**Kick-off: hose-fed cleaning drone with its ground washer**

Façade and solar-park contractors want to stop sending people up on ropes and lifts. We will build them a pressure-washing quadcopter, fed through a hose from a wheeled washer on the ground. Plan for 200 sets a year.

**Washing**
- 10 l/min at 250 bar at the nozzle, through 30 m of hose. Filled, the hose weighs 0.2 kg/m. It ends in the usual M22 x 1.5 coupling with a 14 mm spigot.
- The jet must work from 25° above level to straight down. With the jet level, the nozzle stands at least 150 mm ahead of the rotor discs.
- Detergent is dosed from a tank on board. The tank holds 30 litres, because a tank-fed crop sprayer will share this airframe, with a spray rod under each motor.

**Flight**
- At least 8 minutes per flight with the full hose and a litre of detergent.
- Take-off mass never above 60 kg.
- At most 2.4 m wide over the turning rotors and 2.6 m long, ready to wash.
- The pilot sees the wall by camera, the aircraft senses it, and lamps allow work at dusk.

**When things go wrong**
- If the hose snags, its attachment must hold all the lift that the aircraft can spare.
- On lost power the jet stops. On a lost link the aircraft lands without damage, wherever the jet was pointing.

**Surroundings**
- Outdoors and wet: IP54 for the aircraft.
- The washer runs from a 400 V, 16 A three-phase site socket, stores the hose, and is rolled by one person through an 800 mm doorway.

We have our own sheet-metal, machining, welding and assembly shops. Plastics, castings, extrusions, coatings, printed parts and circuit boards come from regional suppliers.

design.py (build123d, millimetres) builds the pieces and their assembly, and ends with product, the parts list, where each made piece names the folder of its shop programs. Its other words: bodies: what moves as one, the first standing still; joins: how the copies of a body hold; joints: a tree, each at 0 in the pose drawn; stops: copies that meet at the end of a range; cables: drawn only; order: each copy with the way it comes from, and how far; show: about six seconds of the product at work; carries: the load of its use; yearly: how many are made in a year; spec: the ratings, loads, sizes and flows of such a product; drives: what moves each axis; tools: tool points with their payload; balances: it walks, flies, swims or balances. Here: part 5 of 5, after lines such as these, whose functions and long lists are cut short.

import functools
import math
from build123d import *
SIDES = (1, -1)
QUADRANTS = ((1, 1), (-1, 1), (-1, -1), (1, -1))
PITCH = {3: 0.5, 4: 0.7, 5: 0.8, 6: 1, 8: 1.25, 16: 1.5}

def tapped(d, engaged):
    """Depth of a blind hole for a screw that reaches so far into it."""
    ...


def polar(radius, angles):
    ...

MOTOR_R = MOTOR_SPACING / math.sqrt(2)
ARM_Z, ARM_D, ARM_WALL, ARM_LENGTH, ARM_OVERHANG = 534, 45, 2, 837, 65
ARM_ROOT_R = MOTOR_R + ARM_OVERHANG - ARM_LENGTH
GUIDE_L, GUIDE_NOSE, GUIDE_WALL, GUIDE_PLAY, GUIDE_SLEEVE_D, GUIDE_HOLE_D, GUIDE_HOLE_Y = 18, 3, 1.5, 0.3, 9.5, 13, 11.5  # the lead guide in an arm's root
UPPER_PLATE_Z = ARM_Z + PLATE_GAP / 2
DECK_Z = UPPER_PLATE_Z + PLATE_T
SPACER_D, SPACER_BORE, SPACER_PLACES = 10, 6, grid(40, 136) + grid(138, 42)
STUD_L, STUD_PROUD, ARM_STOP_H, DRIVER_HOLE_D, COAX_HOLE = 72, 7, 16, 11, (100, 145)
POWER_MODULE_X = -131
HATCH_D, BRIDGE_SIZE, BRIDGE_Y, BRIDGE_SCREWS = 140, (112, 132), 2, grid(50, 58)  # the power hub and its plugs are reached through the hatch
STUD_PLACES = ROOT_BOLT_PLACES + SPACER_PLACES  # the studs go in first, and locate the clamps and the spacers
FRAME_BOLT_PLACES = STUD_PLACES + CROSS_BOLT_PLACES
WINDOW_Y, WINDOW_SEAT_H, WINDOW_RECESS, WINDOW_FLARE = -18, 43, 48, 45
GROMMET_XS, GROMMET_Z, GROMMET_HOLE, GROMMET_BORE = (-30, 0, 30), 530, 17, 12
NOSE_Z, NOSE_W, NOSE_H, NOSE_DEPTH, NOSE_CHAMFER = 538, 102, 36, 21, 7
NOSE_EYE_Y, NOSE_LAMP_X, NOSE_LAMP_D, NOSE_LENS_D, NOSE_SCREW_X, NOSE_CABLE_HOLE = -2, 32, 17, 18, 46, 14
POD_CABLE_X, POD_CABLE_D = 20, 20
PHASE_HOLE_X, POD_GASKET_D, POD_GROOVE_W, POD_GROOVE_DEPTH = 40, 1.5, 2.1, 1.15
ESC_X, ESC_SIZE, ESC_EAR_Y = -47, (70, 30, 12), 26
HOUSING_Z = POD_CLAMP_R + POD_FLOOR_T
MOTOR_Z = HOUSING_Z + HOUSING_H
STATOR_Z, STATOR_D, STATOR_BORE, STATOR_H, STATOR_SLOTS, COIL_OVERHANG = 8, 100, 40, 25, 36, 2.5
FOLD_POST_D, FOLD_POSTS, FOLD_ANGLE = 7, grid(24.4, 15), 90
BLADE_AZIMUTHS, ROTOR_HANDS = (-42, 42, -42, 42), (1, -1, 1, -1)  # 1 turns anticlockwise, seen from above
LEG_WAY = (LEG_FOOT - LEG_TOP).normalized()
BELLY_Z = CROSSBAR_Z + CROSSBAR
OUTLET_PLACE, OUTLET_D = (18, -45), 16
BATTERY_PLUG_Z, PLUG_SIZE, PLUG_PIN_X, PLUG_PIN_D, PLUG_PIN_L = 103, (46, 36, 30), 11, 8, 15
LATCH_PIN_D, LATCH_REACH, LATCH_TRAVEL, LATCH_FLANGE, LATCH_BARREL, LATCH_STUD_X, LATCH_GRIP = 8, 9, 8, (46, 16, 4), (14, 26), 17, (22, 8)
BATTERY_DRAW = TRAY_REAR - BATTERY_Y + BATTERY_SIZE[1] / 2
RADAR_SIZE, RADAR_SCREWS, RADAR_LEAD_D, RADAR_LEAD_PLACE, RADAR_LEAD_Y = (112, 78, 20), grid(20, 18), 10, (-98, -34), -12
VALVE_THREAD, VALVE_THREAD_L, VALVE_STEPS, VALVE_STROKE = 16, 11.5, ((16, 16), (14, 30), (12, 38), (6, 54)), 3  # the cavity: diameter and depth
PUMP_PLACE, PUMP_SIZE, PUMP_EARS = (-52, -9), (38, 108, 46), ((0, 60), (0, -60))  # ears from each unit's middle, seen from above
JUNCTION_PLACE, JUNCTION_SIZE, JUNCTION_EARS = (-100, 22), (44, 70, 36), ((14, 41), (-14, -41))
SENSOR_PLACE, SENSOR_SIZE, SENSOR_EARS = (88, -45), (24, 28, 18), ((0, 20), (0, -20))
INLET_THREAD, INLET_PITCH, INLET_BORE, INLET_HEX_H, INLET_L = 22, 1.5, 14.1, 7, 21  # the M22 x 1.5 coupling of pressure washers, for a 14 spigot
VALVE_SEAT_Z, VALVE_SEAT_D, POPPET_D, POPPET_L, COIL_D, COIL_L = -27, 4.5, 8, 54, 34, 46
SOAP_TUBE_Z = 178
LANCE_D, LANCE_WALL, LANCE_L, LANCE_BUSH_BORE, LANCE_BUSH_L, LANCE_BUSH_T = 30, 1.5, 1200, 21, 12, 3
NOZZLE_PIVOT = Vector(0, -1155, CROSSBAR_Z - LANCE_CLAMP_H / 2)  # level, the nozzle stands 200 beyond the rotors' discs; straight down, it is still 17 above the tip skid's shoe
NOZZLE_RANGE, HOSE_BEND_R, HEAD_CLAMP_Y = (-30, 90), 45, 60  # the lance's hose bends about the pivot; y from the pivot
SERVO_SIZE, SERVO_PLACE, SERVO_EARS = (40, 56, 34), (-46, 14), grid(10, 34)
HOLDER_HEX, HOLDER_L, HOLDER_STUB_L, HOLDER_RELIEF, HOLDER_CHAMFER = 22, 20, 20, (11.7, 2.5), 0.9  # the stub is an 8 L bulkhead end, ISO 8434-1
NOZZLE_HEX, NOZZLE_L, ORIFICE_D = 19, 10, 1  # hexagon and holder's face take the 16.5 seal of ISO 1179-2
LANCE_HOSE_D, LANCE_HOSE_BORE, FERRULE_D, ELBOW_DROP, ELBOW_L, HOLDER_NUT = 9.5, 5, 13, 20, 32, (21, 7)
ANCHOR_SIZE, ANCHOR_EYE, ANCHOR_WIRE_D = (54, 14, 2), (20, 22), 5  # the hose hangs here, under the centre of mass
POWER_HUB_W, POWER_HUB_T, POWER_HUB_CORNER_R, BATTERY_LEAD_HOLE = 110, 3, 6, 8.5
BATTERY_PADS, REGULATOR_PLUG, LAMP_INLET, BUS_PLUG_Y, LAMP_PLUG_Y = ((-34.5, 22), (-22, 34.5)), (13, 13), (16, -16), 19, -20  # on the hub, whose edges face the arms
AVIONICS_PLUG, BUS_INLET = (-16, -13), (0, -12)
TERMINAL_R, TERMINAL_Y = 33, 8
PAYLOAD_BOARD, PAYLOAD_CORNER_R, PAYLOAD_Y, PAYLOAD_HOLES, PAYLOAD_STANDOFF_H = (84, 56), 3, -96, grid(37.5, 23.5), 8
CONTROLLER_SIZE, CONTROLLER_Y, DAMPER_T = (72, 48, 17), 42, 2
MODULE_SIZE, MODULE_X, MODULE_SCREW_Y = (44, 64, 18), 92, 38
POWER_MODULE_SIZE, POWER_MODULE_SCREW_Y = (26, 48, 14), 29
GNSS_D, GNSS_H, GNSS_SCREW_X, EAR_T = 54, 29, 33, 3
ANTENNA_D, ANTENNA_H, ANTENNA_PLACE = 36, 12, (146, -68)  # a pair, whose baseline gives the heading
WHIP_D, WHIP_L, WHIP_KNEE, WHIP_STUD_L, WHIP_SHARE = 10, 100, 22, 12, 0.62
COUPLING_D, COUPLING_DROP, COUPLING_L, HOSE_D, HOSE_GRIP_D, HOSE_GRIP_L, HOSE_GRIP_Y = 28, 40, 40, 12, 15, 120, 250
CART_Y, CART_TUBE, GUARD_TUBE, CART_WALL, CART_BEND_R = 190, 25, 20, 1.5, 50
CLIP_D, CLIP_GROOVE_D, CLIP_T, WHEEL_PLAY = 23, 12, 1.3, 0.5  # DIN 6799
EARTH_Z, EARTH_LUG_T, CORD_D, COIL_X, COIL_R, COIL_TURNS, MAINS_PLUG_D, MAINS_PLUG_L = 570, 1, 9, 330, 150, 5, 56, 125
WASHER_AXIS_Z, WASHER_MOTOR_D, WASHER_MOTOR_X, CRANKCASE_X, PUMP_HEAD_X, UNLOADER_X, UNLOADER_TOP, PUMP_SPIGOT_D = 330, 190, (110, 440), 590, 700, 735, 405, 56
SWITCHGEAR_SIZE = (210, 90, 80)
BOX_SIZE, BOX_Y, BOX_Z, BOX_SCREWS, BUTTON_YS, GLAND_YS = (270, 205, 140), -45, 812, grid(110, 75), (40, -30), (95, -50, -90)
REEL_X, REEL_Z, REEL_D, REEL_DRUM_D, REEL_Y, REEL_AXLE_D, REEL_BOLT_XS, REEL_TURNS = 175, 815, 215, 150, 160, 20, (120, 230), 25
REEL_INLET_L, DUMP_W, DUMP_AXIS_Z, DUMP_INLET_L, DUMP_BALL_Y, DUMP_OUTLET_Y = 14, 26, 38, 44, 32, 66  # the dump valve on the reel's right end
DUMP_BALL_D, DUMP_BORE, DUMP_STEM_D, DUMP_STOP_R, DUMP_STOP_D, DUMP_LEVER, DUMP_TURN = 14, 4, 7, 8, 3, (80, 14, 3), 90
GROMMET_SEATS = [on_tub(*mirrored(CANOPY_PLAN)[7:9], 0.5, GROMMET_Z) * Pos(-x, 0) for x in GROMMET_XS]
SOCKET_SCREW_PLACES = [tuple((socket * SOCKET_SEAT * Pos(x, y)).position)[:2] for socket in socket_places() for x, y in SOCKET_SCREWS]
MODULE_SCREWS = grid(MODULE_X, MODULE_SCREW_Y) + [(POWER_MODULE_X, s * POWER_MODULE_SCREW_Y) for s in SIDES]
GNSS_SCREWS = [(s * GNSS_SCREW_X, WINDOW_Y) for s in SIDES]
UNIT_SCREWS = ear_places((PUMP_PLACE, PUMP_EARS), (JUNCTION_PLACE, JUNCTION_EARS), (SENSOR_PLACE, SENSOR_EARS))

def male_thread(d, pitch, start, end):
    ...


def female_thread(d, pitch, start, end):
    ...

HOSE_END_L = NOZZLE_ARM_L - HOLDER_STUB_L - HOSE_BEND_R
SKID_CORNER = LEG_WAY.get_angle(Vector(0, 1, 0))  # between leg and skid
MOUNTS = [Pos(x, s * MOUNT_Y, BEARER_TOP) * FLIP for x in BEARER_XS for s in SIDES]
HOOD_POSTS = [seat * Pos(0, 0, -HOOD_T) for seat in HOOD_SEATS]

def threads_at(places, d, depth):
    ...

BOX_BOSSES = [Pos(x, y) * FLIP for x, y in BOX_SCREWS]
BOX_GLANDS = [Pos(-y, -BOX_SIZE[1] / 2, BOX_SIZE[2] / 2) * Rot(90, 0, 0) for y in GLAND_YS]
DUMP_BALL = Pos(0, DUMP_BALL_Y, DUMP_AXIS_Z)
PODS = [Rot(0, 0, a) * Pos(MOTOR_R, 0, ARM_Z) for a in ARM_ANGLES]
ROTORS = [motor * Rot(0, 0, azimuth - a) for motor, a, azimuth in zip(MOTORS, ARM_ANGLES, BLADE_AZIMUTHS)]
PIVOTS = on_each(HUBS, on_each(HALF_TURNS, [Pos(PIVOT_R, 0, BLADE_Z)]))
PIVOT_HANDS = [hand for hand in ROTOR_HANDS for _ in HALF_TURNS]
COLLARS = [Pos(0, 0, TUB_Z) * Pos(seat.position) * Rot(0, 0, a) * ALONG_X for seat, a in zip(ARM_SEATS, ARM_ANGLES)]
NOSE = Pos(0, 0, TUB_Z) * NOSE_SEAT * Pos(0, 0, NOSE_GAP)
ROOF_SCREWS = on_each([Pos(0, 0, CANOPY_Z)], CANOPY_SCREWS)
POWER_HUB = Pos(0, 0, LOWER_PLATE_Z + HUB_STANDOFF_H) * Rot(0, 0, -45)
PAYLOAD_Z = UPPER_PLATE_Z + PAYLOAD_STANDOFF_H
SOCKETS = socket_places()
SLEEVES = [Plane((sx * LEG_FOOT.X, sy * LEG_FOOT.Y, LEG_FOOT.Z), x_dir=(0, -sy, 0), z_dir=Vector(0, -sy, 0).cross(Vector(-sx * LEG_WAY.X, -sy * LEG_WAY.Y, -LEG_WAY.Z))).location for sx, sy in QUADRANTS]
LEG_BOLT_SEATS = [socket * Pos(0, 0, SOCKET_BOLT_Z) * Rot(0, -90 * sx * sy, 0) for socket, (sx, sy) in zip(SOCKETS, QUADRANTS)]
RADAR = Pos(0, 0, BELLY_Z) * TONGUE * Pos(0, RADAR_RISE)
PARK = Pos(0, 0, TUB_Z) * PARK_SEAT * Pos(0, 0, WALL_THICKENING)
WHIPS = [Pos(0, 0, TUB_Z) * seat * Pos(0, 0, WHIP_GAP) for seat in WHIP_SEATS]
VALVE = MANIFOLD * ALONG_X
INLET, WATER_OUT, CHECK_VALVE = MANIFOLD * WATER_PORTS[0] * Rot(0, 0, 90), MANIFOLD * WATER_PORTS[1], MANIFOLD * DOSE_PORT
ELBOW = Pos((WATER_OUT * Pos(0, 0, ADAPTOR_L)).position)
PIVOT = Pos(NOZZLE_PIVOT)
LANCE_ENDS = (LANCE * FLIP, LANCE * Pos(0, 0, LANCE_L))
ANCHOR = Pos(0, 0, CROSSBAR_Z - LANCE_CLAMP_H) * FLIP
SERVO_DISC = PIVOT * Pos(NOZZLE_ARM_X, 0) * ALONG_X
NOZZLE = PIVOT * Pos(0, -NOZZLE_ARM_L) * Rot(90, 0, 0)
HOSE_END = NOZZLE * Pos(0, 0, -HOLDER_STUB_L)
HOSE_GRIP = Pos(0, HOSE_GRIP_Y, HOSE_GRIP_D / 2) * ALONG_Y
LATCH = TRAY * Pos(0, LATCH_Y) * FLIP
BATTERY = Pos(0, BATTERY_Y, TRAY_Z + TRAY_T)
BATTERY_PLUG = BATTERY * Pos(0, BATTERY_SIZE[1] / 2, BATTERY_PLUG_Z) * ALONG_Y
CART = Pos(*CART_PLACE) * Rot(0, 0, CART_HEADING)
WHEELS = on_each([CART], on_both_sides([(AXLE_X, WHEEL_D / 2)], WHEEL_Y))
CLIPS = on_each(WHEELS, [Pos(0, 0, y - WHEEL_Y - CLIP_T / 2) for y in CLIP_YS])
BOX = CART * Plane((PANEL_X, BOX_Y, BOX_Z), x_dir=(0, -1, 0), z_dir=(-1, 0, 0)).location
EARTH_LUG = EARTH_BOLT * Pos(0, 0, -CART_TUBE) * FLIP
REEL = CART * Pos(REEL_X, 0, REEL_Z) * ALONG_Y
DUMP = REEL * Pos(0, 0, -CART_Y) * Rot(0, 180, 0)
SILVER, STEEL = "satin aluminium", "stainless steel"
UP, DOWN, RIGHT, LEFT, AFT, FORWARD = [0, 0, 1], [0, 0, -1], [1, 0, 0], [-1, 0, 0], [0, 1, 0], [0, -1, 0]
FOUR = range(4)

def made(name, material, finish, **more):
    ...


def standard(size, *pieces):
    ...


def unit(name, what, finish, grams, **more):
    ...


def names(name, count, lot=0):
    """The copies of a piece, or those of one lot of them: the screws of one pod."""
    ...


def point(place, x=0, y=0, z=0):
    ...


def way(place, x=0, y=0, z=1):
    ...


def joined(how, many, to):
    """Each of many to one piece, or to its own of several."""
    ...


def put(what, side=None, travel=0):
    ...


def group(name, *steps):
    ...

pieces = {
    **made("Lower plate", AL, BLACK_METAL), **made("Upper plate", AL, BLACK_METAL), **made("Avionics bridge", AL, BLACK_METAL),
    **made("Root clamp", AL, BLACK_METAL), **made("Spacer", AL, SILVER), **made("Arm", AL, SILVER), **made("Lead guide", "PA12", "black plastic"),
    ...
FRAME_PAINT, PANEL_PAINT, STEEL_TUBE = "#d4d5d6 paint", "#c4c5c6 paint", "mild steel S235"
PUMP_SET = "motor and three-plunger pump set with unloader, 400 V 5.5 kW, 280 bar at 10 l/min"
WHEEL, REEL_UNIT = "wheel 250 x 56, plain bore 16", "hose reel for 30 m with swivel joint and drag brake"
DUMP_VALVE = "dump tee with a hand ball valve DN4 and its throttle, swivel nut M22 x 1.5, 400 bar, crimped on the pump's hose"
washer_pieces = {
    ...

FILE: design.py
    **made("Motor bearer", STEEL_TUBE, FRAME_PAINT), **made("Wheel axle", STEEL_TUBE, FRAME_PAINT), **made("Handle sleeve", STEEL_TUBE, FRAME_PAINT),
    **made("Rear panel", "steel DC01", PANEL_PAINT), **made("Panel ribs", "steel DC01", PANEL_PAINT), **made("Box plate", "steel DC01", "#e2e2e2 paint"),
    **made("Hood left", "ASA", "#8b8b84 plastic"), **made("Hood right", "ASA", "#8b8b84 plastic"),
    **standard("ISO7380 M6x12", "Hood screw", "Box screw, thread lock", "Mount screw, thread lock"), **standard("ISO7380 M6x30", "Reel bolt"), **standard("ISO7380 M6x35", "Panel bolt", "Earth bolt"), **standard("ISO7380 M6x50", "Buffer bolt"),
    **standard("ISO7040 M6", "Buffer nut", "Panel nut", "Reel nut", "Earth nut"), **standard("ISO7089 M6", "Hood washer"), **standard(f"DIN6799 {CLIP_GROOVE_D}", "Wheel clip"), **standard("GLAND M16", "Cable gland"),
    "Washer motor": {"bought": PUMP_SET, "finish": SILVER, "grams": 28000, "threads": threads_at(MOUNTS + HOOD_POSTS, 6, tapped(6, 10))},
    "Pump head": {"bought": PUMP_SET, "finish": "#262626 paint", "grams": 5500, "threads": [{**male_thread(8, PITCH[8], 0, 0), "from": [UNLOADER_X, 0, UNLOADER_TOP + 16], "to": [UNLOADER_X, 0, UNLOADER_TOP]}]},
    "Unloader knob": {"bought": "knurled knob M8", "finish": "#d8d8d8 plastic", "threads": [female_thread(8, PITCH[8], 0, 20)]},
    "Wheel centre": {"bought": WHEEL, "finish": "#b9babc plastic", "material": "PP"}, "Tyre": {"bought": WHEEL, "finish": "#d9dbe0 plastic", "material": "TPE"},
    "Rubber buffer": {"bought": "rubber buffer foot 40 x 30", "finish": "#d9d9d9 plastic", "material": "rubber EPDM"},
    "Panel cap": {"bought": "rubber blanking plug 32", "finish": "#c9cacb plastic", "material": "rubber EPDM"},
    "Control box": {"bought": "motor starter in a steel case, IP65, 400 V, with fuses, contactor, overload relay, residual-current device and earth bar", "finish": PANEL_PAINT, "grams": 3200,
                    "threads": threads_at(BOX_BOSSES, 6, tapped(6, 11)) + threads_at(BOX_GLANDS, 16, 9)},
    **unit("Mains plug", "mains plug IEC 60309, 400 V 16 A, three phases and earth", "#c8281e plastic", 130),
    **unit("Earth lug", "toothed ring terminal M6", "zinc steel", 3, material="brass"),
    "Stop button": {"bought": "latching stop button 22", "finish": "#7a1fb0 plastic"}, "Start button": {"bought": "start button 22", "finish": "#22c3cf plastic"},
    "Reel stand": {"bought": REEL_UNIT, "finish": PANEL_PAINT, "material": "steel", "threads": [male_thread(INLET_THREAD, INLET_PITCH, -CART_Y - REEL_INLET_L, -CART_Y)]},
    "Reel drum": {"bought": REEL_UNIT, "finish": FRAME_PAINT, "material": "steel"},
    **unit("Dump valve", DUMP_VALVE, STEEL, 390, material="stainless steel 316", threads=[female_thread(INLET_THREAD, INLET_PITCH, 2, REEL_INLET_L)]),
    **unit("Dump lever", DUMP_VALVE, "#c8281e paint", 50, material="stainless steel 316"),
}

BLADES = [f"Blade {'CCW' if hand > 0 else 'CW'}-{PIVOT_HANDS[:k + 1].count(hand)}" for k, hand in enumerate(PIVOT_HANDS)]
ROTOR_NAMES = ("rear right rotor", "rear left rotor", "front left rotor", "front right rotor")
FOLD_NAMES = [f"blade fold {k + 1}" for k in range(len(PIVOTS))]
ROTOR_PIECES = {"Bell": 1, "Magnet ring": 1, "Motor shaft": 1, "Bearing inner ring": 2, "Bearing spacer": 1, "Thrust ring": 1, "End washer": 1, "End screw, thread lock": 1, "Propeller hub": 1, "Hub screw, thread lock": 4, "Fold spring": 2, "Top bar": 1, "Pivot washer": 2, "Pivot screw, thread lock": 2}
# The washer stands on the floor by itself and only the hose ties it to the aircraft; it is listed with the frame
bodies = {"frame": ["Lower plate-1"],
          **{rotor: [copy for name, count in ROTOR_PIECES.items() for copy in names(name, count, k)] for k, rotor in enumerate(ROTOR_NAMES)},
          **{f"blade {k + 1}": [copy, *names("Blade bush", 2, k)] for k, copy in enumerate(BLADES)},
          "nozzle": ["Nozzle arm-1", "Servo output-1", *names("Disc screw, thread lock", 4), "Nozzle holder-1", "Holder nut-1", "Hose end-1", "Cone nut-2", "Fan nozzle-1"],
          "poppet": ["Valve poppet-1"], "latch pin": ["Latch pin-1"], "battery": ["Battery-1"], "plug": ["Battery plug-1"],
          "left wheel": ["Wheel centre-1", "Tyre-1"], "right wheel": ["Wheel centre-2", "Tyre-2"], "reel": ["Reel drum-1"], "dump lever": ["Dump lever-1"]}

joins = [*joined("press", [*names("Clinch nut", len(FRAME_BOLT_PLACES)), *names("Shell standoff", 4), *names("Power hub standoff", 4), *names("Tray standoff", 6), *names("Arm stop", 4)], "Lower plate-1"),
         *joined("press", names("Payload standoff", 4), "Upper plate-1"), *joined("press", [*names("Belly nut", 8), *names("Unit nut", len(UNIT_SCREWS))], "Belly plate-1"),
         *joined("press", names("Servo nut", 4), "Head plate-1"), *joined("press", names("Latch stud", 2), "Battery tray-1"),
         *joined("clamp", names("Lance clamp", 4), "Lance-1"), *joined("press", names("Lance bush", 2), "Lance-1"),
         *joined("glue", names("Lead guide", 4), names("Arm", 4)),  # its two holes are filled with silicone round the leads
         *joined("glue", names("Satellite antenna", 2), "Upper plate-1"),
         *joined("clamp", names("Root clamp", 16), [f"Arm-{k // 2 % 4 + 1}" for k in range(16)]),
         *joined("clamp", names("Pod clamp", 4), names("Arm", 4)),
         *joined("press", names("Arm collar", 4), names("Arm", 4)), *joined("press", names("Grommet", 3), "Lower shell-1"),  # rubber, sprung into its hole
         *joined("press", names("Phase grommet", 4), names("Controller housing", 4)), *joined("press", names("Deck grommet", 2), "Upper plate-1"), ["Panel cap-1", "Rear panel-1", "press"],  # likewise
         *joined("press", names("Holder insert", 2), "Plug holder-1"),  # melted in
         *joined("glue", names("Sump pad", 2), "Belly plate-1"),
         *joined("glue", names("Leg seal", 4), "Lower shell-1"), *joined("weld", names("Vent membrane", 2), names("Filler cap", 2)),
         *joined("glue", ["Camera-1", *names("Head lamp", 2), "Nose gasket-1"], "Nose housing-1"),
         *joined("press", names("Lug insert", 4), [f"Canopy lug-{k // 2 + 1}" for k in FOUR]),
         ["Canopy seal-1", "Lower shell-1", "glue"], ["Roof window-1", "Canopy-1", "glue"],
         *joined("glue", ["Avionics bridge-1", "Flight controller-1"], "Damping pad-1"),
         *joined("glue", [*names("Navigation lamp", 4), *names("Lamp lens", 4)], names("Arm", 4) * 2),
         *joined("glue", names("Stator", 4), names("Stator carrier", 4)), *joined("glue", names("Magnet ring", 4), names("Bell", 4)),
         *joined("press", names("Motor shaft", 4), names("Bell", 4)),
         *joined("press", names("Bearing outer ring", 8)[::2], names("Stator carrier", 4)),
         *joined("press", names("Blade bush", 16), [BLADES[k // 2] for k in range(16)]),
         *joined("weld", names("Rail", 2), names("Landing loop", 2)),
         *joined("glue", names("Skid sleeve", 4), [f"Landing loop-{k}" for k in (1, 2, 2, 1)]),
         *joined("weld", [*names("Tank foot", 4), *names("Filler neck", 2), "Tank outlet-1"], "Tank-1"), *joined("press", names("Foot insert", 4), names("Tank foot", 4)),
         *joined("weld", ["Pump guard-1", "Wheel axle-1", *names("Motor bearer", 2)], "Chassis tube-1"), ["Pump guard-1", "Cart handle-1", "weld"],  # MIG
         *joined("weld", names("Handle sleeve", 2), "Chassis tube-1"), *joined("weld", names("Handle sleeve", 2), "Cart handle-1"), ["Panel ribs-1", "Rear panel-1", "weld"],
         ["Pump head-1", "Washer motor-1", "press"],  # comes bolted on
         *joined("snap", ["Stop button-1", "Start button-1"], "Control box-1")]  # each has a ring nut inside the box

# A wave spring keeps each blade where it is folded, and the rotor's turning spreads it.
# The flight controller stows the nozzle, fully raised, for take-off and landing and on a lost link; should it stay down, the tip skid lands before it
joints = [*({"name": rotor, "type": "hinge", "on": "frame", "moves": rotor, "at": point(place), "axis": [0, 0, hand]} for rotor, place, hand in zip(ROTOR_NAMES, ROTORS, ROTOR_HANDS)),
          *({"name": fold, "type": "hinge", "on": ROTOR_NAMES[k // 2], "moves": f"blade {k + 1}", "at": point(PIVOTS[k]), "axis": UP, "range": [-FOLD_ANGLE, FOLD_ANGLE],
             "holds_by": [f"Fold spring-{k + 1}", f"Blade bush-{2 * k + 1}"]} for k, fold in enumerate(FOLD_NAMES)),
          {"name": "lance pitch", "type": "hinge", "on": "frame", "moves": "nozzle", "at": point(SERVO_DISC), "axis": RIGHT, "range": list(NOZZLE_RANGE)},
          {"name": "valve", "type": "slide", "on": "frame", "moves": "poppet", "at": point(VALVE), "axis": RIGHT, "range": [0, VALVE_STROKE]},
          {"name": "latch", "type": "slide", "on": "frame", "moves": "latch pin", "at": point(LATCH), "axis": DOWN, "range": [0, LATCH_TRAVEL], "holds_by": ["Latch pin-1", "Latch body-1"]},
          {"name": "battery", "type": "slide", "on": "frame", "moves": "battery", "at": point(BATTERY), "axis": AFT, "range": [0, BATTERY_DRAW], "comes_out": True,
           "after": {"latch": LATCH_TRAVEL}, "holds_by": ["Latch pin-1", "Battery-1"]},
          {"name": "main plug", "type": "slide", "on": "battery", "moves": "plug", "at": point(BATTERY_PLUG), "axis": AFT, "range": [0, PLUG_PIN_L + 5], "loose": True},
          *({"name": wheel, "type": "hinge", "on": "frame", "moves": wheel, "at": point(place), "axis": way(REEL)} for wheel, place in zip(("left wheel", "right wheel"), WHEELS)),
          {"name": "reel", "type": "hinge", "on": "frame", "moves": "reel", "at": point(REEL), "axis": way(REEL)},
          {"name": "dump", "type": "hinge", "on": "frame", "moves": "dump lever", "at": point(DUMP * DUMP_BALL), "axis": way(DUMP), "range": [0, DUMP_TURN], "holds_by": ["Dump lever-1", "Dump valve-1"]}]
stops = [*({"joint": fold, "at": s * FOLD_ANGLE, "between": [BLADES[k], f"Propeller hub-{k // 2 + 1}"]} for k, fold in enumerate(FOLD_NAMES) for s in SIDES),
         *({"joint": "valve", "at": end, "between": ["Valve poppet-1", "Valve body-1"]} for end in (0, VALVE_STROKE)),
         *({"joint": "dump", "at": end, "between": ["Dump lever-1", "Dump valve-1"]} for end in (0, DUMP_TURN)),
         *({"joint": "latch", "at": end, "between": ["Latch pin-1", "Latch body-1"]} for end in (0, LATCH_TRAVEL)), {"joint": "battery", "at": 0, "between": ["Battery-1", "Battery bumper-1"]}]
drives = [*({"joint": rotor, "by": [f"Stator-{k + 1}", f"Magnet ring-{k + 1}"], "rated": 7.8, "peak": 14, "speed": 25200} for k, rotor in enumerate(ROTOR_NAMES)),
          {"joint": "lance pitch", "by": ["Servo case-1", "Servo output-1"], "rated": 3, "peak": 6, "speed": 150},
          {"joint": "valve", "by": ["Valve body-1", "Valve poppet-1"], "rated": 40, "peak": 60, "speed": 60}]  # the solenoid opens the pilot, and the water lifts the poppet


def cable(d, colour, place, *stations, ends_on="frame"):
    """A cable through stations (x, y, z, heading) that are given in a place's own axes."""
    carriers = ["frame"] * (len(stations) - 1) + [ends_on]
    return {"d": d, "finish": f"{colour} rubber", "through": [[body, point(place, x, y, z), way(place, *heading)] for body, (x, y, z, heading) in zip(carriers, stations)]}


def through_guide(y, z):
    """The stations of a lead in an arm's root, in its pod's axes."""
    return [(ARM_ROOT_R + x - MOTOR_R, y, z, RIGHT) for x in (-GUIDE_NOSE - 2, GUIDE_L)]


def arm_lead(pod, d, colour, y, hub, guide):
    """From the power hub, through the lead guide, up into the pod and back to the motor controller."""
    turn_x, turn_z, turn_r = POD_CABLE_X - 18, 14, 23
    return cable(d, colour, pod, (hub[0] - MOTOR_R, *hub[1:], RIGHT), *through_guide(*guide),
                 (-120, y, turn_z - turn_r, RIGHT), (turn_x, y, turn_z - turn_r, RIGHT), (turn_x + turn_r, y, turn_z, UP), (turn_x, y, turn_z + turn_r, LEFT), (ESC_X + ESC_SIZE[0] / 2, y, turn_z + turn_r, LEFT))


def phase_lead(pod, start, y, x_up, y_up):
    """10 AWG, like the controller's supply."""
    return cable(5.5, "black", pod, (ESC_X + ESC_SIZE[0] / 2, start[0], HOUSING_Z + start[1], RIGHT), (18, y, HOUSING_Z + 3, RIGHT), (PHASE_HOLE_X + x_up, y_up, MOTOR_Z + STATOR_Z - COIL_OVERHANG, UP))


def whip_lead(side, *on_deck):
    """From a radio antenna's stud up through the upper plate, and along it to the radio."""
    whip = WHIPS[side < 0]
    return cable(2.5, "black", WORLD, (*point(whip, z=-WHIP_STUD_L), way(whip, z=-1)), (side * COAX_HOLE[0], COAX_HOLE[1], UPPER_PLATE_Z, UP),
                 *((x, y, DECK_Z + 9, heading) for x, y, heading in ((side * COAX_HOLE[0], COAX_HOLE[1] - 12, FORWARD), *on_deck)))


def lance_hose():
    """From the manifold, round a loop that gives it length to slide, through the lance and across the pivot to the nozzle."""
    z = NOZZLE_PIVOT.Z
    return cable(LANCE_HOSE_D, "black", WORLD, (*point(ELBOW, 0, ELBOW_L, -ELBOW_DROP), AFT), (62, 150, 120, (0, 4, 1)), (24, 190, 138, (-5, 0, 1)), (-12, 152, z, FORWARD),
                 (*point(LANCE_ENDS[1], z=LANCE_BUSH_T), FORWARD), (*point(LANCE_ENDS[0], z=LANCE_BUSH_T), FORWARD), (*point(HOSE_END, z=-HOSE_END_L), FORWARD), ends_on="nozzle")


def battery_lead(side, colour, x, pad, *loop):
    """From the power hub through its grommet, and round a loop to the plug's right side. It is about 280 long outside the shell: the plug needs 150 to reach its holder."""
    return cable(GROMMET_BORE, colour, WORLD, (*point(POWER_HUB, *pad, POWER_HUB_T), UP), (side * 9, 78, GROMMET_Z + 22, AFT), (x, REAR_WALL_Y - 10, GROMMET_Z, AFT), (x, REAR_WALL_Y + 4, GROMMET_Z, AFT),
                 *loop, (*point(BATTERY_PLUG, PLUG_SIZE[0] / 2, 0, PLUG_SIZE[2] * (2 - side) / 4), LEFT), ends_on="plug")


def head_lamp_lead(side):
    """From the payload board's front socket, through the hole behind the nose housing, to one lamp."""
    under_deck = cable(2, "red", DECK, (6 + side * 3.5, PAYLOAD_Y - 2, 1, DOWN))
    in_nose = cable(2, "red", NOSE, (side * 3, NOSE_EYE_Y + 3.5, -25, UP), (side * 3, NOSE_EYE_Y + 3.5, -6, UP), (side * 14, NOSE_EYE_Y + 6, 2, (side, 0, 0)), (side * NOSE_LAMP_X, NOSE_EYE_Y, 4, (2 * side, 0, 1)))
    return {**in_nose, "through": under_deck["through"] + in_nose["through"]}


def wound_hose():
    """The two layers of hose on the reel, a station to each quarter turn."""
    pitch, quarters = 2 * REEL_Y / (REEL_TURNS + 1), 4 * REEL_TURNS
    stations = [REEL * Rot(0, 0, -90 * k) * Pos((REEL_DRUM_D + HOSE_D) / 2 + HOSE_D * (k > quarters), 0, (abs(k - quarters) / 4 - REEL_TURNS / 2) * -pitch) for k in range(2 * quarters + 1)]
    return {"d": HOSE_D, "finish": HOSE, "through": [["reel", point(place), way(place, 0, -1, 0)] for place in stations]}


def tether():
    """From the reel down the cart's right side and along the floor to its grip, which hangs from the anchor in flight; from there a slack bight leads to the coupling."""
    r = HOSE_D / 2
    on_cart = cable(HOSE_D, "", CART, (REEL_X + REEL_DRUM_D / 2 + 3 * r, 8 - REEL_Y, REEL_Z - 14, DOWN), (REEL_X + 96, -166, 640, (0, -1, -5)), (300, -200, 500, (1, -1, -5)), (360, -230, 240, DOWN), (370, -380, r, (-1, -3, 0)))
    x, y, z = point(INLET, 0, -COUPLING_L, COUPLING_DROP)
    on_floor = cable(HOSE_D, "", WORLD, (-600, 570, r, RIGHT), (-150, 540, r, (4, -1, 0)), (*point(HOSE_GRIP, z=HOSE_GRIP_L), FORWARD), (*point(HOSE_GRIP), FORWARD),
                     (80, 175, 16, (8, 0, 1)), (205, y + 72, 72, (0, -5, 2)), (x + 14, y, z, LEFT), (x, y, z, LEFT))
    return {"d": HOSE_D, "finish": HOSE, "through": on_cart["through"] + on_floor["through"]}


def mains_cord():
    """From the starter, down behind the rear panel, to a coil on the floor under the washer and its plug."""
    r = CORD_D / 2
    coil = [Pos(COIL_X, 0, r) * Rot(0, 0, 90 * k) * Pos(0, k * (CORD_D + 1) / 4 - COIL_R) for k in range(4 * COIL_TURNS + 1)]
    return cable(CORD_D, "grey", CART, *through_gland(2), (6, -135, 560, DOWN), (6, -135, 160, DOWN), (150, -COIL_R - 8, r, RIGHT), *((*place.position, way(place, *RIGHT)) for place in coil),
                 (COIL_X + 82, -42, 16, AFT), (COIL_X + 40, 0, MAINS_PLUG_D / 2, LEFT))


def through_gland(k):
    """The stations from the starter's switchgear out through one of its glands."""
    return [(*point(CART.inverse() * BOX * BOX_GLANDS[k], z=z), DOWN) for z in ((SWITCHGEAR_SIZE[1] - BOX_SIZE[1]) / 2, 25)]


# Flight, from the blades' sections with tip loss and swirl: a rotor lifts 270 N with 11.6 N m at 3,950 rpm, 110 kg in all. The motors are rated 7.8 N m, 14 for seconds.
#   46 kg (aircraft 28.5 with its leads, battery 10.5, hose 6, a litre of detergent): 2,580 rpm, 5.0 N m, 124 A, 11 minutes.
#   60 kg, the most at take-off, above which the level sensor's reading keeps the flight controller from arming: 2,940 rpm, 6.5 N m, 183 A, and 7.2 N m on the rear motors
#   with the jet straight down. That is 15 litres with the hose and 21 without: the tank is the crop sprayer's, and is not filled for washing.
#   Even with the tank full and the hose on, 75 kg, 3,290 rpm, 8.2 N m and 254 A, the fuse holds and the motors are far under their peak.
# Supply rails
#   52 V, 250 A, 500 A for seconds: battery, its 300 A fuse, anti-spark main plug (the disconnect), 2 x 35 mm2, power hub.
#     Each rotor motor: two M5 terminals of the hub, ring lugs, 2 x 10 AWG in its arm, motor controller in the pod, three phase leads of 10 AWG.
#     Its command and its speed, current and temperature: the flight controller's first CAN port, bus round the hub, twisted lead in the arm.
#     The hub's two branch fuses are sand-filled, 6.3 x 32, and break 20 kA at 63 V DC; a short draws about 1.5 kA.
#   Avionics, on a branch of their own: hub, 2 A fuse, Micro-Fit socket, power module, which gives
#     5 V, 3 A to the flight controller's first input, and by it to the satellite receiver, whose two antennas give the heading, so that no compass lies near the main current;
#     12 V, 1.5 A to the radio. No short in the washing gear reaches either.
#   12 V, 15 A, for the washing gear: hub, 10 A fuse, XT30 socket, regulator, payload board, which feeds
#     through its MOSFETs the valve (1.5 A), the dosing pump (2 A), the head lamps (0.8 A) and, by way of the hub, the navigation lamps (0.7 A);
#     directly the nozzle's servo with its encoder (1.5 A), the radar and the level sensor (0.3 A) and the camera (0.2 A);
#     through its 5 V converter and a diode the flight controller's second input, as a standby.
#     Valve, pump, servo, radar and level sensor hang on the belly harness and its junction box, and on the second CAN port.
# Radar: the lance's head lies 15 degrees or more under its axis, and what is nearer than the nozzle's tip is gated out.
# Stop: disarming from the remote stops the four controllers and shuts the valve; the main plug cuts everything.
# Washer, 400 V, 11 A: plug, cord 4 x 1.5 mm2, starter, motor. The latching stop button drops the contactor; the starter's earth bar
#   has a core to the motor and a lead of its own to the frame's earth bolt.
# Water, 10 l/min: the site's hose on the pump's lower port, pump, unloader, dump tee, reel's swivel joint, 30 m of hose, coupling, valve, lance's hose, nozzle (250 bar, 37 N).
#   Before the coupling is undone, the pump is stopped and the dump valve's lever turned down.
# Detergent, only while the valve is shut: tank, dosing pump, check valve, lance's hose, nozzle.
WORLD, DECK, HOSE = Pos(), Pos(0, 0, DECK_Z), "#6a22b0 plastic"
LEAD_GAP_X = (BRIDGE_SIZE[0] + HATCH_D) / 4 - 1
REAR_WALL_Y = GROMMET_SEATS[0].position.Y
LUG_R, EDGE_R, SERVO_LEAD_X = TERMINAL_R + 6, POWER_HUB_W / 2 - 4, -7.5

cables = [
    *(arm_lead(pod, *lead) for pod in PODS for lead in ((5.5, "red", -4.6, (LUG_R, -TERMINAL_Y, -9), (-9.5, -2)), (5.5, "black", 1.1, (LUG_R, TERMINAL_Y, -9), (9.5, -2)),
                                                        (3, "grey", 5.6, (EDGE_R, BUS_PLUG_Y, -13), (14.5, 2.5)))),
    *(cable(2.5, "yellow", pod, (EDGE_R - MOTOR_R, LAMP_PLUG_Y, -13, RIGHT), *through_guide(-14.5, 2.5), (-120, -12, -9, RIGHT), (ARM_OVERHANG - 8, -11, -8, RIGHT)) for pod in PODS),
    *(phase_lead(pod, *lead) for pod in PODS for lead in (((-12, 3), -10.3, 0.4, -2.8), ((-12, 9), -15.9, 5.2, 0), ((11, 3), 10, 0.4, 2.8))),
    battery_lead(-1, "red", GROMMET_XS[1], BATTERY_PADS[0], (62, 246, 526, (12, 4, -1)), (108, 260, 483, DOWN), (66, 248, 442, (-5, -1, 0))),
    battery_lead(1, "black", GROMMET_XS[2], BATTERY_PADS[1], (74, 231, 526, (12, 4, -1)), (120, 245, 483, DOWN), (78, 234, 442, (-5, -1, 0))),
    cable(4, "red", DECK, (*point(POWER_HUB, *AVIONICS_PLUG)[:2], -41, UP), (-40, 4, -21, LEFT), (-110, 4, -20, LEFT), (POWER_MODULE_X, 0, 0, UP)),  # hub to power module
    cable(3, "red", DECK, (POWER_MODULE_X + 8, POWER_MODULE_SIZE[1] / 2, 9, AFT), (-102, 50, 15, RIGHT), (-CONTROLLER_SIZE[0] / 2, CONTROLLER_Y + 14, 14, RIGHT)),  # its 5 V to the flight controller
    cable(3, "red", DECK, (POWER_MODULE_X + 8, -POWER_MODULE_SIZE[1] / 2, 9, FORWARD), (-111, -43, 9, RIGHT), (-8 - MODULE_X, -MODULE_SIZE[1] / 2, 9, AFT)),  # its 12 V to the radio
    cable(5, "red", DECK, (*point(POWER_HUB, *REGULATOR_PLUG)[:2], -42, UP), (70, 0, -22, RIGHT), (MODULE_X, 0, 0, UP)),  # hub to regulator
    cable(5, "red", DECK, (MODULE_X - 10, -MODULE_SIZE[1] / 2, 9, FORWARD), (72, -68, 12, (-1, -2, 0)), (PAYLOAD_BOARD[0] / 2, PAYLOAD_Y + 8, 12, LEFT)),  # regulator to payload board
    cable(4, "grey", DECK, (CONTROLLER_SIZE[0] / 2, CONTROLLER_Y - 12, 16, RIGHT), (LEAD_GAP_X, 16, -3, DOWN), (34, 12, -20, (-3, -1, 0)), (*point(POWER_HUB, *BUS_INLET)[:2], -44, DOWN)),  # motor commands to hub
    cable(4, "grey", DECK, (-CONTROLLER_SIZE[0] / 2, CONTROLLER_Y - 12, 12, LEFT), (-52, 10, 10, FORWARD), (-46, -40, 12, FORWARD), (-20, PAYLOAD_Y + PAYLOAD_BOARD[1] / 2, 11, FORWARD)),  # to payload board
    cable(3, "grey", DECK, (-CONTROLLER_SIZE[0] / 2, CONTROLLER_Y, 16, LEFT), (-54, 32, 16, (-1, -2, 0)), (MODULE_SIZE[0] / 2 - MODULE_X, 20, 10, LEFT)),  # to radio
    cable(3, "grey", DECK, (0, CONTROLLER_Y - CONTROLLER_SIZE[1] / 2, 11, FORWARD), (0, WINDOW_Y + GNSS_D / 2 - 7, 11, FORWARD)),  # to satellite receiver
    *(cable(2.5, "black", DECK, (s * (ANTENNA_PLACE[0] - 15), ANTENNA_PLACE[1] + 9, 4, (-2 * s, 1, 0)), (s * 108, -53, 4, (-s, 0, 0)), (s * 72, -52, 5, (-4 * s, 1, 0)), (s * 14, WINDOW_Y - 14, 8, (-s, 1, 0))) for s in SIDES),  # its antennas
    whip_lead(1, (60, 92, LEFT), (-56, 84, LEFT), (10 - MODULE_X, MODULE_SIZE[1] / 2, FORWARD)), whip_lead(-1, (-10 - MODULE_X, MODULE_SIZE[1] / 2, FORWARD)),
    cable(3, "yellow", DECK, (20, PAYLOAD_Y + PAYLOAD_BOARD[1] / 2, 11, AFT), (36, -54, 12, (2, 1, 0)), (LEAD_GAP_X, -18, -3, DOWN), (34, -22, -24, LEFT), (*point(POWER_HUB, *LAMP_INLET)[:2], -44, DOWN)),  # navigation lamps to hub
    cable(4, "black", DECK, (6, PAYLOAD_Y, 1, DOWN), (2, PAYLOAD_Y - 30, NOSE_Z + NOSE_EYE_Y - DECK_Z, FORWARD), (*point(NOSE, 0, NOSE_EYE_Y, 4)[:2], NOSE_Z + NOSE_EYE_Y - DECK_Z, FORWARD)),  # camera
    *(head_lamp_lead(s) for s in SIDES),
    cable(3, "grey", DECK, (-MODULE_X, 0, 0, DOWN), (-60, -20, -16, (2, -1, 0)), (-34, -86, -24, FORWARD), (-4, -140, NOSE_Z + NOSE_EYE_Y - DECK_Z, FORWARD), (-4, point(NOSE, 0, NOSE_EYE_Y, 4)[1], NOSE_Z + NOSE_EYE_Y - DECK_Z, FORWARD)),  # video
    cable(GROMMET_BORE, "black", WORLD, (-18, PAYLOAD_Y - 2, PAYLOAD_Z - 4, DOWN), (-20, -58, 529, AFT), (-21, 10, 551, AFT), (-26, 120, 534, AFT), (GROMMET_XS[0], REAR_WALL_Y - 10, GROMMET_Z, AFT),
          (GROMMET_XS[0], REAR_WALL_Y + 4, GROMMET_Z, AFT), (-85, 234, 508, (-3, 0, -2)), (-125, 228, 430, DOWN), (-120, 214, 270, DOWN), (JUNCTION_PLACE[0], 110, 157, FORWARD),
          (JUNCTION_PLACE[0], JUNCTION_PLACE[1] + JUNCTION_SIZE[1] / 2, 157, FORWARD)),  # belly harness
    cable(4, "black", WORLD, (-86, JUNCTION_PLACE[1] + JUNCTION_SIZE[1] / 2, 156, AFT), (-84, 100, 156, AFT), (-50, 134, 152, RIGHT), (*point(LANCE_ENDS[1], SERVO_LEAD_X, 0, LANCE_BUSH_T), FORWARD),
          (*point(LANCE_ENDS[0], SERVO_LEAD_X, 0, LANCE_BUSH_T), FORWARD), (*point(PIVOT, SERVO_PLACE[0] + SERVO_SIZE[0] / 2, 26), LEFT)),  # servo, through the lance
    cable(4, "black", WORLD, (-78, 53, 171, RIGHT), (10, 62, 172, RIGHT), (104, 72, 170, RIGHT), (*point(VALVE, 0, COIL_D / 2, COIL_L / 2), FORWARD)),  # valve
    cable(4, "black", WORLD, (-86, JUNCTION_PLACE[1] - JUNCTION_SIZE[1] / 2, 159, FORWARD), (PUMP_PLACE[0] - PUMP_SIZE[0] / 2 + 2, -29, 159, RIGHT)),  # dosing pump
    cable(4, "black", WORLD, (-78, 49, 177, RIGHT), (-24, 49, 177, RIGHT), (14, 20, 181, (1, -1, 0)), (66, -10, 181, RIGHT), (SENSOR_PLACE[0], SENSOR_PLACE[1] + SENSOR_SIZE[1] / 2, 178, FORWARD)),  # level sensor
    cable(4, "black", WORLD, (RADAR_LEAD_PLACE[0], JUNCTION_PLACE[1] - JUNCTION_SIZE[1] / 2, 170, FORWARD), (*RADAR_LEAD_PLACE, BELLY_Z + 1, (0, -1, 3)), (-98, -64, 200, FORWARD), (-104, -152, 210, (0, -6, 1)),
          (-78, -180, 222, RIGHT), (-26, -184, 210, (4, 0, -1)), (*point(RADAR, 0, RADAR_LEAD_Y), way(RADAR))),  # radar
    *(cable(6, "white", WORLD, (OUTLET_PLACE[0] + s * 14, OUTLET_PLACE[1], SOAP_TUBE_Z, (s, 0, 0)), (x, OUTLET_PLACE[1], SOAP_TUBE_Z, (s, 0, 0)))
      for s, x in ((-1, PUMP_PLACE[0] + PUMP_SIZE[0] / 2), (1, SENSOR_PLACE[0] - SENSOR_SIZE[0] / 2))),  # detergent to the pump and the level sensor
    cable(6, "white", WORLD, (PUMP_PLACE[0] + PUMP_SIZE[0] / 2, -24, SOAP_TUBE_Z, RIGHT), (20, -24, 172, RIGHT), (*point(CHECK_VALVE, z=24), AFT)),  # and from the pump to the check valve
    lance_hose(), wound_hose(), tether(),
    {**cable(3, "", WORLD, (*point(ANCHOR, z=ANCHOR_EYE[1]), (0, 1, -1)), (*point(HOSE_GRIP, 0, -HOSE_GRIP_D / 2), AFT)), "finish": STEEL},  # the grip's lanyard
    cable(HOSE_D, "black", CART, (PUMP_HEAD_X + 104, 0, WASHER_AXIS_Z + 34, RIGHT), (836, -60, 330, (0, -2, -1)), (760, -150, 250, LEFT), (520, -168, 270, (-3, -1, 2)), (440, -212, 400, (-1, -1, 3)), (310, -212, 680, (-1, 0, 2)),
          (*point(CART.inverse() * DUMP, -DUMP_INLET_L, 0, DUMP_AXIS_Z), LEFT)),  # pump to dump tee
    cable(10, "white", CART, (*point(CART.inverse() * DUMP, 0, DUMP_OUTLET_Y, DUMP_AXIS_Z), DOWN), (190, -210, 650, (1, 0, -5)), (240, -212, 400, (1, 0, -4)), (298, -216, 150, DOWN), (305, -290, 5, FORWARD)),  # its drain
    mains_cord(),
    cable(5, "green", CART, *through_gland(0), (-45, 110, 640, (2, 3, -1)), (*point(CART.inverse() * EARTH_LUG, 0, 20, 3.4), DOWN)),  # earth
    cable(CORD_D, "grey", CART, *through_gland(1), (6, -95, 560, DOWN), (6, -60, 280, DOWN), (50, -20, 226, RIGHT), (WASHER_MOTOR_X[0] + 30, 0, WASHER_AXIS_Z - WASHER_MOTOR_D / 2, (1, 0, 1))),  # washer's motor
]


def pod_steps(k):
    """Builds the motor and its pod, and clamps them to the arm."""
    one = lambda name: f"{name}-{k + 1}"
    pod, (lower, upper) = PODS[k], zip(names("Bearing outer ring", 2, k), names("Bearing inner ring", 2, k))
    locks = names("Lock screw", 2, k)
    return [group(f"housing {k + 1}", put(one("Controller housing")), put(one("Phase grommet"), UP, 8), put(one("Pod gasket"), DOWN, 5)),
            group(f"bell {k + 1}", put(one("Bell")), put(one("Motor shaft"), UP, 50), put(one("Magnet ring"), DOWN, 45), put(one("Thrust ring"), DOWN, 45)),
            group(f"motor {k + 1}", put(one("Stator carrier")), put(one("Stator"), UP, 35), put(one("Preload spring"), UP, 15), put(list(upper), UP, 15), put(one("Bearing spacer"), DOWN, 35), put(list(lower), DOWN, 15),
                  put(f"@bell {k + 1}", UP, 45), put(one("End washer"), DOWN, 10), put(one("End screw, thread lock"), DOWN, 15), put(f"@housing {k + 1}", DOWN, 25), put(names("Motor screw, thread lock", 4, k), DOWN, 25)),
            group(f"pod {k + 1}", put(one("Pod clamp")), put(one("Pod floor"), UP, 10), put(names("Floor screw", 4, k), UP, 15), put(one("Motor controller"), UP, 10), put(names("Controller screw", 2, k), UP, 20),
                  put(f"@motor {k + 1}", UP, 25), put(names("Housing screw", 6, k), DOWN, 15), put(one("Nozzle stub"), DOWN, 10), put(names("Stub screw", 2, k), DOWN, 25)),
            group(f"arm {k + 1}", put(one("Arm")), put(one("Lead guide"), way(pod, -1, 0, 0), 25), put(f"@pod {k + 1}", way(pod, 1, 0, 0), 170), *(put(lock, way(pod, 0, s, 0), 15) for lock, s in zip(locks, SIDES)),
                  put(names("Pinch screw", 3, k), way(pod, 0, -1, 0), 45), put(one("Navigation lamp"), way(pod, 1, 0, 0), 15), put(one("Lamp lens"), way(pod, 1, 0, 0), 25))]


def propeller_steps(k):
    blades = (2 * k, 2 * k + 1)
    return [*(group(f"blade {b + 1}", put(BLADES[b]), *(put(bush, side, 12) for bush, side in zip(names("Blade bush", 2, b), (UP, DOWN)))) for b in blades),
            put(f"Propeller hub-{k + 1}", UP, 10), put(names("Hub screw, thread lock", 4, k), UP, 30), put([f"@blade {blades[0] + 1}"], UP, 35), put([f"@blade {blades[1] + 1}"], UP, 35),
            put(names("Fold spring", 2, k), UP, 10), put(f"Top bar-{k + 1}", UP, 10), put(names("Pivot washer", 2, k), UP, 5), put(names("Pivot screw, thread lock", 2, k), UP, 15)]


def loop_steps(k, legs):
    down_the_loop = Vector((1 - 2 * k) * LEG_WAY.X, 0, LEG_WAY.Z).normalized()
    return group(f"loop {k + 1}", put(f"Landing loop-{k + 1}"), {"put": [f"Rail-{k + 1}"], "path": [list(down_the_loop * 60), [(1 - 2 * k) * 60, 0, 0]]},
                 *(put(f"Skid sleeve-{leg + 1}", way(SLEEVES[leg], *polar(-1, [SKID_CORNER / 2])[0], 0), 50) for leg in legs),
                 *(step for leg in legs for step in (put(f"Leg socket-{leg + 1}", way(SOCKETS[leg]), 40), put(f"Leg bolt-{leg + 1}", way(LEG_BOLT_SEATS[leg]), 45),
                                                     put(f"Leg nut-{leg + 1}", way(LEG_BOLT_SEATS[leg], z=-1), 15))))


def washer_steps():
    ahead, astern, left, right = (way(CART, *axis) for axis in (RIGHT, LEFT, AFT, FORWARD))
    return [group("starter", put("Control box-1"), put(["Stop button-1", "Start button-1"], UP, 30), put(names("Cable gland", 3), DOWN, 15), put("Box plate-1", ahead, 10), put(names("Box screw, thread lock", 4), ahead, 15)),
            group("panel", put("Rear panel-1"), put("Panel ribs-1", astern, 5), put("Panel cap-1", astern, 8)),
            group("washer", put("Chassis tube-1"), put("Wheel axle-1", left, 520), put(names("Motor bearer", 2), UP, 40), put(names("Handle sleeve", 2), UP, 25), put("Cart handle-1", UP, 25), {"put": ["Pump guard-1"], "path": [[0, 0, 10], list(Vector(ahead) * 30)]},
                  put(names("Rubber buffer", 2), DOWN, 10), put(names("Buffer bolt", 2), DOWN, 60), put(names("Buffer nut", 2), UP, 15),
                  *(step for k, side in enumerate((left, right)) for step in (put(f"Wheel clip-{2 * k + 2}", way(CLIPS[2 * k], -1, 0, 0), 25), put([f"Wheel centre-{k + 1}", f"Tyre-{k + 1}"], side, 70),
                                                                              put(f"Wheel clip-{2 * k + 1}", way(CLIPS[2 * k], -1, 0, 0), 25))),
                  put(["Washer motor-1", "Pump head-1"], UP, 560), put("Unloader knob-1", UP, 25), put(names("Mount screw, thread lock", 4), DOWN, 35),
                  *(step for k, (hood, side) in enumerate((("Hood left-1", left), ("Hood right-1", right))) for step in (
                      {"put": [hood], "path": [list(Vector(side) * 8), [0, 0, 480]]}, put(names("Hood washer", 2, k), side, 5), put(names("Hood screw", 2, k), side, 15))),
                  put("@panel", astern, 40), put("@starter", astern, 40),
                  *(step for k, (side, inward) in enumerate(((left, right), (right, left))) for step in (put(names("Panel bolt", 4, k), side, 40), put(names("Panel nut", 4, k), inward, 14))),
                  put("Earth bolt-1", left, 40), put("Earth lug-1", right, 11), put("Earth nut-1", right, 11),
                  put(["Reel stand-1", "Reel drum-1"], UP, 30), put(names("Reel bolt", 4), UP, 35), put(names("Reel nut", 4), DOWN, 14), put(["Dump valve-1", "Dump lever-1"], right, 20)),
            put("@washer", LEFT, 100), put("Mains plug-1", ahead, 400), put("Hose coupling-1", DOWN, 20), put("Hose grip-1", AFT, 200)]


order = [
    group("nozzle", put("Nozzle arm-1"), put("Nozzle holder-1", FORWARD, 25), put("Holder nut-1", AFT, 22), put(["Hose end-1", "Cone nut-2"], AFT, 12), put("Fan nozzle-1", FORWARD, 15)),
    group("head", put("Head plate-1"), put(names("Servo nut", 4), UP, 5), put(["Servo case-1", "Servo output-1"], DOWN, 10), put(names("Servo screw", 4), DOWN, 45),
          put("@nozzle", RIGHT, 10), put(names("Disc screw, thread lock", 4), RIGHT, 10)),
    group("lance", put("Lance-1"), *(put(f"Lance clamp-{k}", AFT, LANCE_L) for k in (4, 2, 3, 1)), put("Lance bush-1", FORWARD, 15), put("Lance bush-2", AFT, 15),
          put("Hose anchor-1", DOWN, 5), put(names("Clamp bolt", 2), DOWN, 60), put(names("Clamp nut", 2), UP, 16), put("@head", UP, 45), put(names("Clamp bolt", 2, 1), UP, 60),
          put("Tip skid-1", DOWN, 15), put(names("Clamp nut", 2, 1), DOWN, 12)),
    group("spray head", put("Manifold-1"), put(["Valve body-1", "Valve poppet-1"], RIGHT, 45), put("Outlet adaptor-1", DOWN, 15), put("Inlet nipple-1", DOWN, 15), put("Check valve-1", FORWARD, 10)),
    group("tank", put("Tank-1"), put(names("Filler neck", 2), UP, 10), put(names("Tank foot", 4), DOWN, 10), put(names("Foot insert", 4), DOWN, 15), put("Tank outlet-1", DOWN, 30)),
    group("tray", put("Battery tray-1"), put(names("Latch stud", 2), UP, 15), put(["Latch body-1", "Latch pin-1"], DOWN, 15), put(names("Latch nut", 2), DOWN, 12),
          put(names("Battery bumper", 2), AFT, 10), put(names("Bumper screw", 2), FORWARD, 15),
          *(step for k, (side, inward) in enumerate(((RIGHT, LEFT), (LEFT, RIGHT))) for step in (
              put(f"Battery keeper-{k + 1}", inward, 10), put(names("Keeper screw", 2, k), side, 25), put(names("Keeper nut", 2, k), inward, 10)))),
    loop_steps(0, (0, 3)), loop_steps(1, (1, 2)),
    group("nose", put("Nose housing-1"), put(["Camera-1", *names("Head lamp", 2)], way(NOSE, z=-1), 25),
          put("Nose gasket-1", way(NOSE, z=-1), 5)),
    group("lower plate", put("Lower plate-1"), put(names("Clinch nut", len(FRAME_BOLT_PLACES)), DOWN, 5), put([*names("Shell standoff", 4), *names("Tray standoff", 6)], UP, 15),
          put([*names("Power hub standoff", 4), *names("Arm stop", 4)], DOWN, 20), put(names("Frame stud", len(STUD_PLACES)), UP, 10)),
    group("plug holder", put("Plug holder-1"), put(names("Holder insert", 2), way(PARK, z=-1), 10)),
    group("lower shell", put("Lower shell-1"), put("@plug holder", way(PARK), 10), put(names("Holder screw", 2), way(PARK, z=-1), 15),
          put("@nose", way(NOSE), 10), put(names("Nose screw", 2), way(NOSE, z=-1), 15), put(names("Grommet", 3), way(GROMMET_SEATS[0]), 8),
          put("@lower plate", UP, 75), put(names("Shell washer", 4), DOWN, 5), put(names("Shell screw", 4), DOWN, 12), *(put(f"Arm collar-{k + 1}", way(COLLARS[k], z=-1), 12) for k in FOUR),
          *(step for k, whip in enumerate(WHIPS) for step in (put(f"Antenna seal-{k + 1}", way(whip), 5), put(f"Radio antenna-{k + 1}", way(whip), 15), put(f"Antenna nut-{k + 1}", way(whip, z=-1), 12))),
          put("@tray", DOWN, 15), put(names("Tray screw", 6), DOWN, 15)),
    group("deck", put("Upper plate-1"), put(names("Payload standoff", 4), DOWN, 12), put(names("Deck grommet", 2), UP, 8)),
    *(group(f"lug {k + 1}", put(f"Canopy lug-{k + 1}"), *(put(f"Lug insert-{n + 1}", way(ROOF_SCREWS[n]), 10) for n in (2 * k, 2 * k + 1))) for k in (0, 1)),
    group("canopy", put("Canopy-1"), put("Roof window-1", UP, 15)),
    *(group(f"cap {k}", put(f"Filler cap-{k}"), put(f"Vent membrane-{k}", DOWN, 25), put(f"Cap gasket-{k}", DOWN, 25)) for k in (1, 2)),
    *(step for k in FOUR for step in pod_steps(k)),
    put("Belly plate-1"), put([*names("Belly nut", 8), *names("Unit nut", len(UNIT_SCREWS))], UP, 5), put("Radar-1", way(RADAR), 10), put(names("Radar screw", 4), way(RADAR, z=-1), 15),
    put(names("Crossbar", 2), DOWN, 10), put(names("Belly bolt", 4), DOWN, 35), put(names("Sump pad", 2), UP, 5),
    put("@spray head", DOWN, 40), put(names("Belly screw", 4), UP, 15), put(["Dosing pump-1", "Junction box-1", "Level sensor-1"], DOWN, 30), put(names("Unit screw", len(UNIT_SCREWS)), DOWN, 60),
    put("@tank", UP, 100), put(names("Foot screw", 4), DOWN, 35), put("@loop 1", RIGHT, 260), put("@loop 2", LEFT, 260),
    *(put(f"Rail nut-{k + 1}", [sx, 0, 0], 40) for k, (sx, _) in enumerate(QUADRANTS)), put(names("Rail bolt", 4), DOWN, 35),
    *(put(f"Leg seal-{k + 1}", way(SOCKETS[k]), 15) for k in FOUR), put("@lower shell", UP, 220), put(names("Socket screw", len(SOCKET_SCREW_PLACES)), UP, 70),
    put("Power hub-1", UP, 60), put(names("Power hub screw", 4), UP, 60), put(names("Root clamp", 8, 1), UP, 75),
    *(put(f"@arm {k + 1}", way(PODS[k], 1, 0, 0), 160) for k in FOUR),
    put(names("Root clamp", 8), UP, 45), put(names("Spacer", len(SPACER_PLACES)), UP, 75), put("@deck", UP, 15), put(names("Frame bolt", 4), UP, 70), put(names("Frame nut", len(STUD_PLACES)), UP, 12),
    {"put": names("Cable tie", 3), "in_place": "tied"}, put("Avionics bridge-1", UP, 10), put(names("Bridge screw", 4), UP, 15),
    put(["Payload board-1", "Damping pad-1", "Radio-1", "Regulator-1", "Power module-1", "Satellite receiver-1", *names("Satellite antenna", 2)], UP, 20), put("Flight controller-1", UP, 35),
    put([*names("Payload screw", 4), *names("Module screw", len(MODULE_SCREWS + GNSS_SCREWS))], UP, 40), put("@lug 1", UP, 15), put("@lug 2", UP, 15), put(names("Lug screw", 4), UP, 20),
    {"put": ["Canopy seal-1"], "in_place": "wound"}, put("@canopy", UP, 50), *(put(f"Canopy screw-{k + 1}", way(ROOF_SCREWS[k]), 12) for k in FOUR),
    *(step for k in FOUR for step in propeller_steps(k)),
    put("@cap 1", UP, 25), put("@cap 2", UP, 25),
    put("@lance", DOWN, 45), put(names("Lance bolt", 4), DOWN, 70), put(["Hose elbow-1", "Cone nut-1"], DOWN, 12),
    {**put("Battery-1", AFT, BATTERY_DRAW + 5), "aside": {"Latch pin-1": [0, 0, -LATCH_TRAVEL]}}, put("Battery plug-1", AFT, 20),
    *washer_steps(),
]


def flying(turns, **others):
    return {**{rotor: 360 * turns for rotor in ROTOR_NAMES}, **{name.replace("_", " "): value for name, value in others.items()}}


product = {
    "name": "Hose-fed pressure-washing quadcopter drone",
    "yearly": 200,
    "pieces": {**pieces, **washer_pieces}, "bodies": bodies, "joins": joins, "joints": joints, "stops": stops, "drives": drives, "cables": cables, "order": order,
    # The payloads are 30 m of hanging hose, and the water in the lance
    "tools": [{"on": "Hose anchor-1", "at": point(ANCHOR, z=ANCHOR_EYE[1]), "payload_kg": 6}, {"on": "Fan nozzle-1", "at": point(NOZZLE, z=HOLDER_L + NOZZLE_L), "payload_kg": 0.1}],
    "balances": True,  # the aircraft flies; the washer stays on the floor
    "carries": [{"on": ["Tank-1"], "newtons": 300}],
    "show": [{"light": True, "seconds": 0.3},
             {"move": flying(2), "seconds": 1, "steady": True},
             {"move": flying(4, lance_pitch=NOZZLE_RANGE[0]), "seconds": 0.8, "steady": True},
             {"move": flying(5, valve=VALVE_STROKE), "seconds": 0.4, "steady": True},
             {"move": flying(10, lance_pitch=NOZZLE_RANGE[1]), "seconds": 2, "steady": True},
             {"move": flying(14, lance_pitch=0), "seconds": 1.6, "steady": True},
             {"move": flying(16, lance_pitch=NOZZLE_RANGE[0], valve=0), "seconds": 0.8, "steady": True}],
    "spec": {"grams": 21000 + 10500 + 50000,
             "volts": 52, "run_hours": 0.14, "ip": 54, "use": "outdoor, wet",
             "loads": [{"on": "Propeller hub-1", "newtons": 270, "way": UP},  # a rotor's full lift; the four arms are alike
                       {"on": "Hose anchor-1", "newtons": 700, "way": DOWN}, {"on": "Fan nozzle-1", "newtons": 37, "way": AFT},  # all the spare lift on a snagged hose; the jet
                       {"on": "Tip skid-1", "newtons": 100, "way": UP}],  # at 60 kg, with the skids' toes off the ground
             "mates": [["Inlet nipple-1", "M22x1.5"]],
             "flows": [{"of": "water", "bar": 280, "in": point(INLET, z=INLET_L - 2), "out": point(ELBOW, 0, ELBOW_L - 2, -ELBOW_DROP), "open": {"valve": VALVE_STROKE}, "shut": {"valve": 0}, "bore": 2},
                       {"of": "water", "bar": 280, "in": point(HOSE_END, z=2 - HOSE_END_L), "out": point(NOZZLE, z=HOLDER_L - 2), "bore": 2},
                       {"of": "water", "bar": 280, "in": point(DUMP, 2 - DUMP_INLET_L, 0, DUMP_AXIS_Z), "out": point(DUMP, 0, DUMP_OUTLET_Y - 2, DUMP_AXIS_Z), "open": {"dump": DUMP_TURN}, "shut": {"dump": 0}, "bore": 2}]},
}
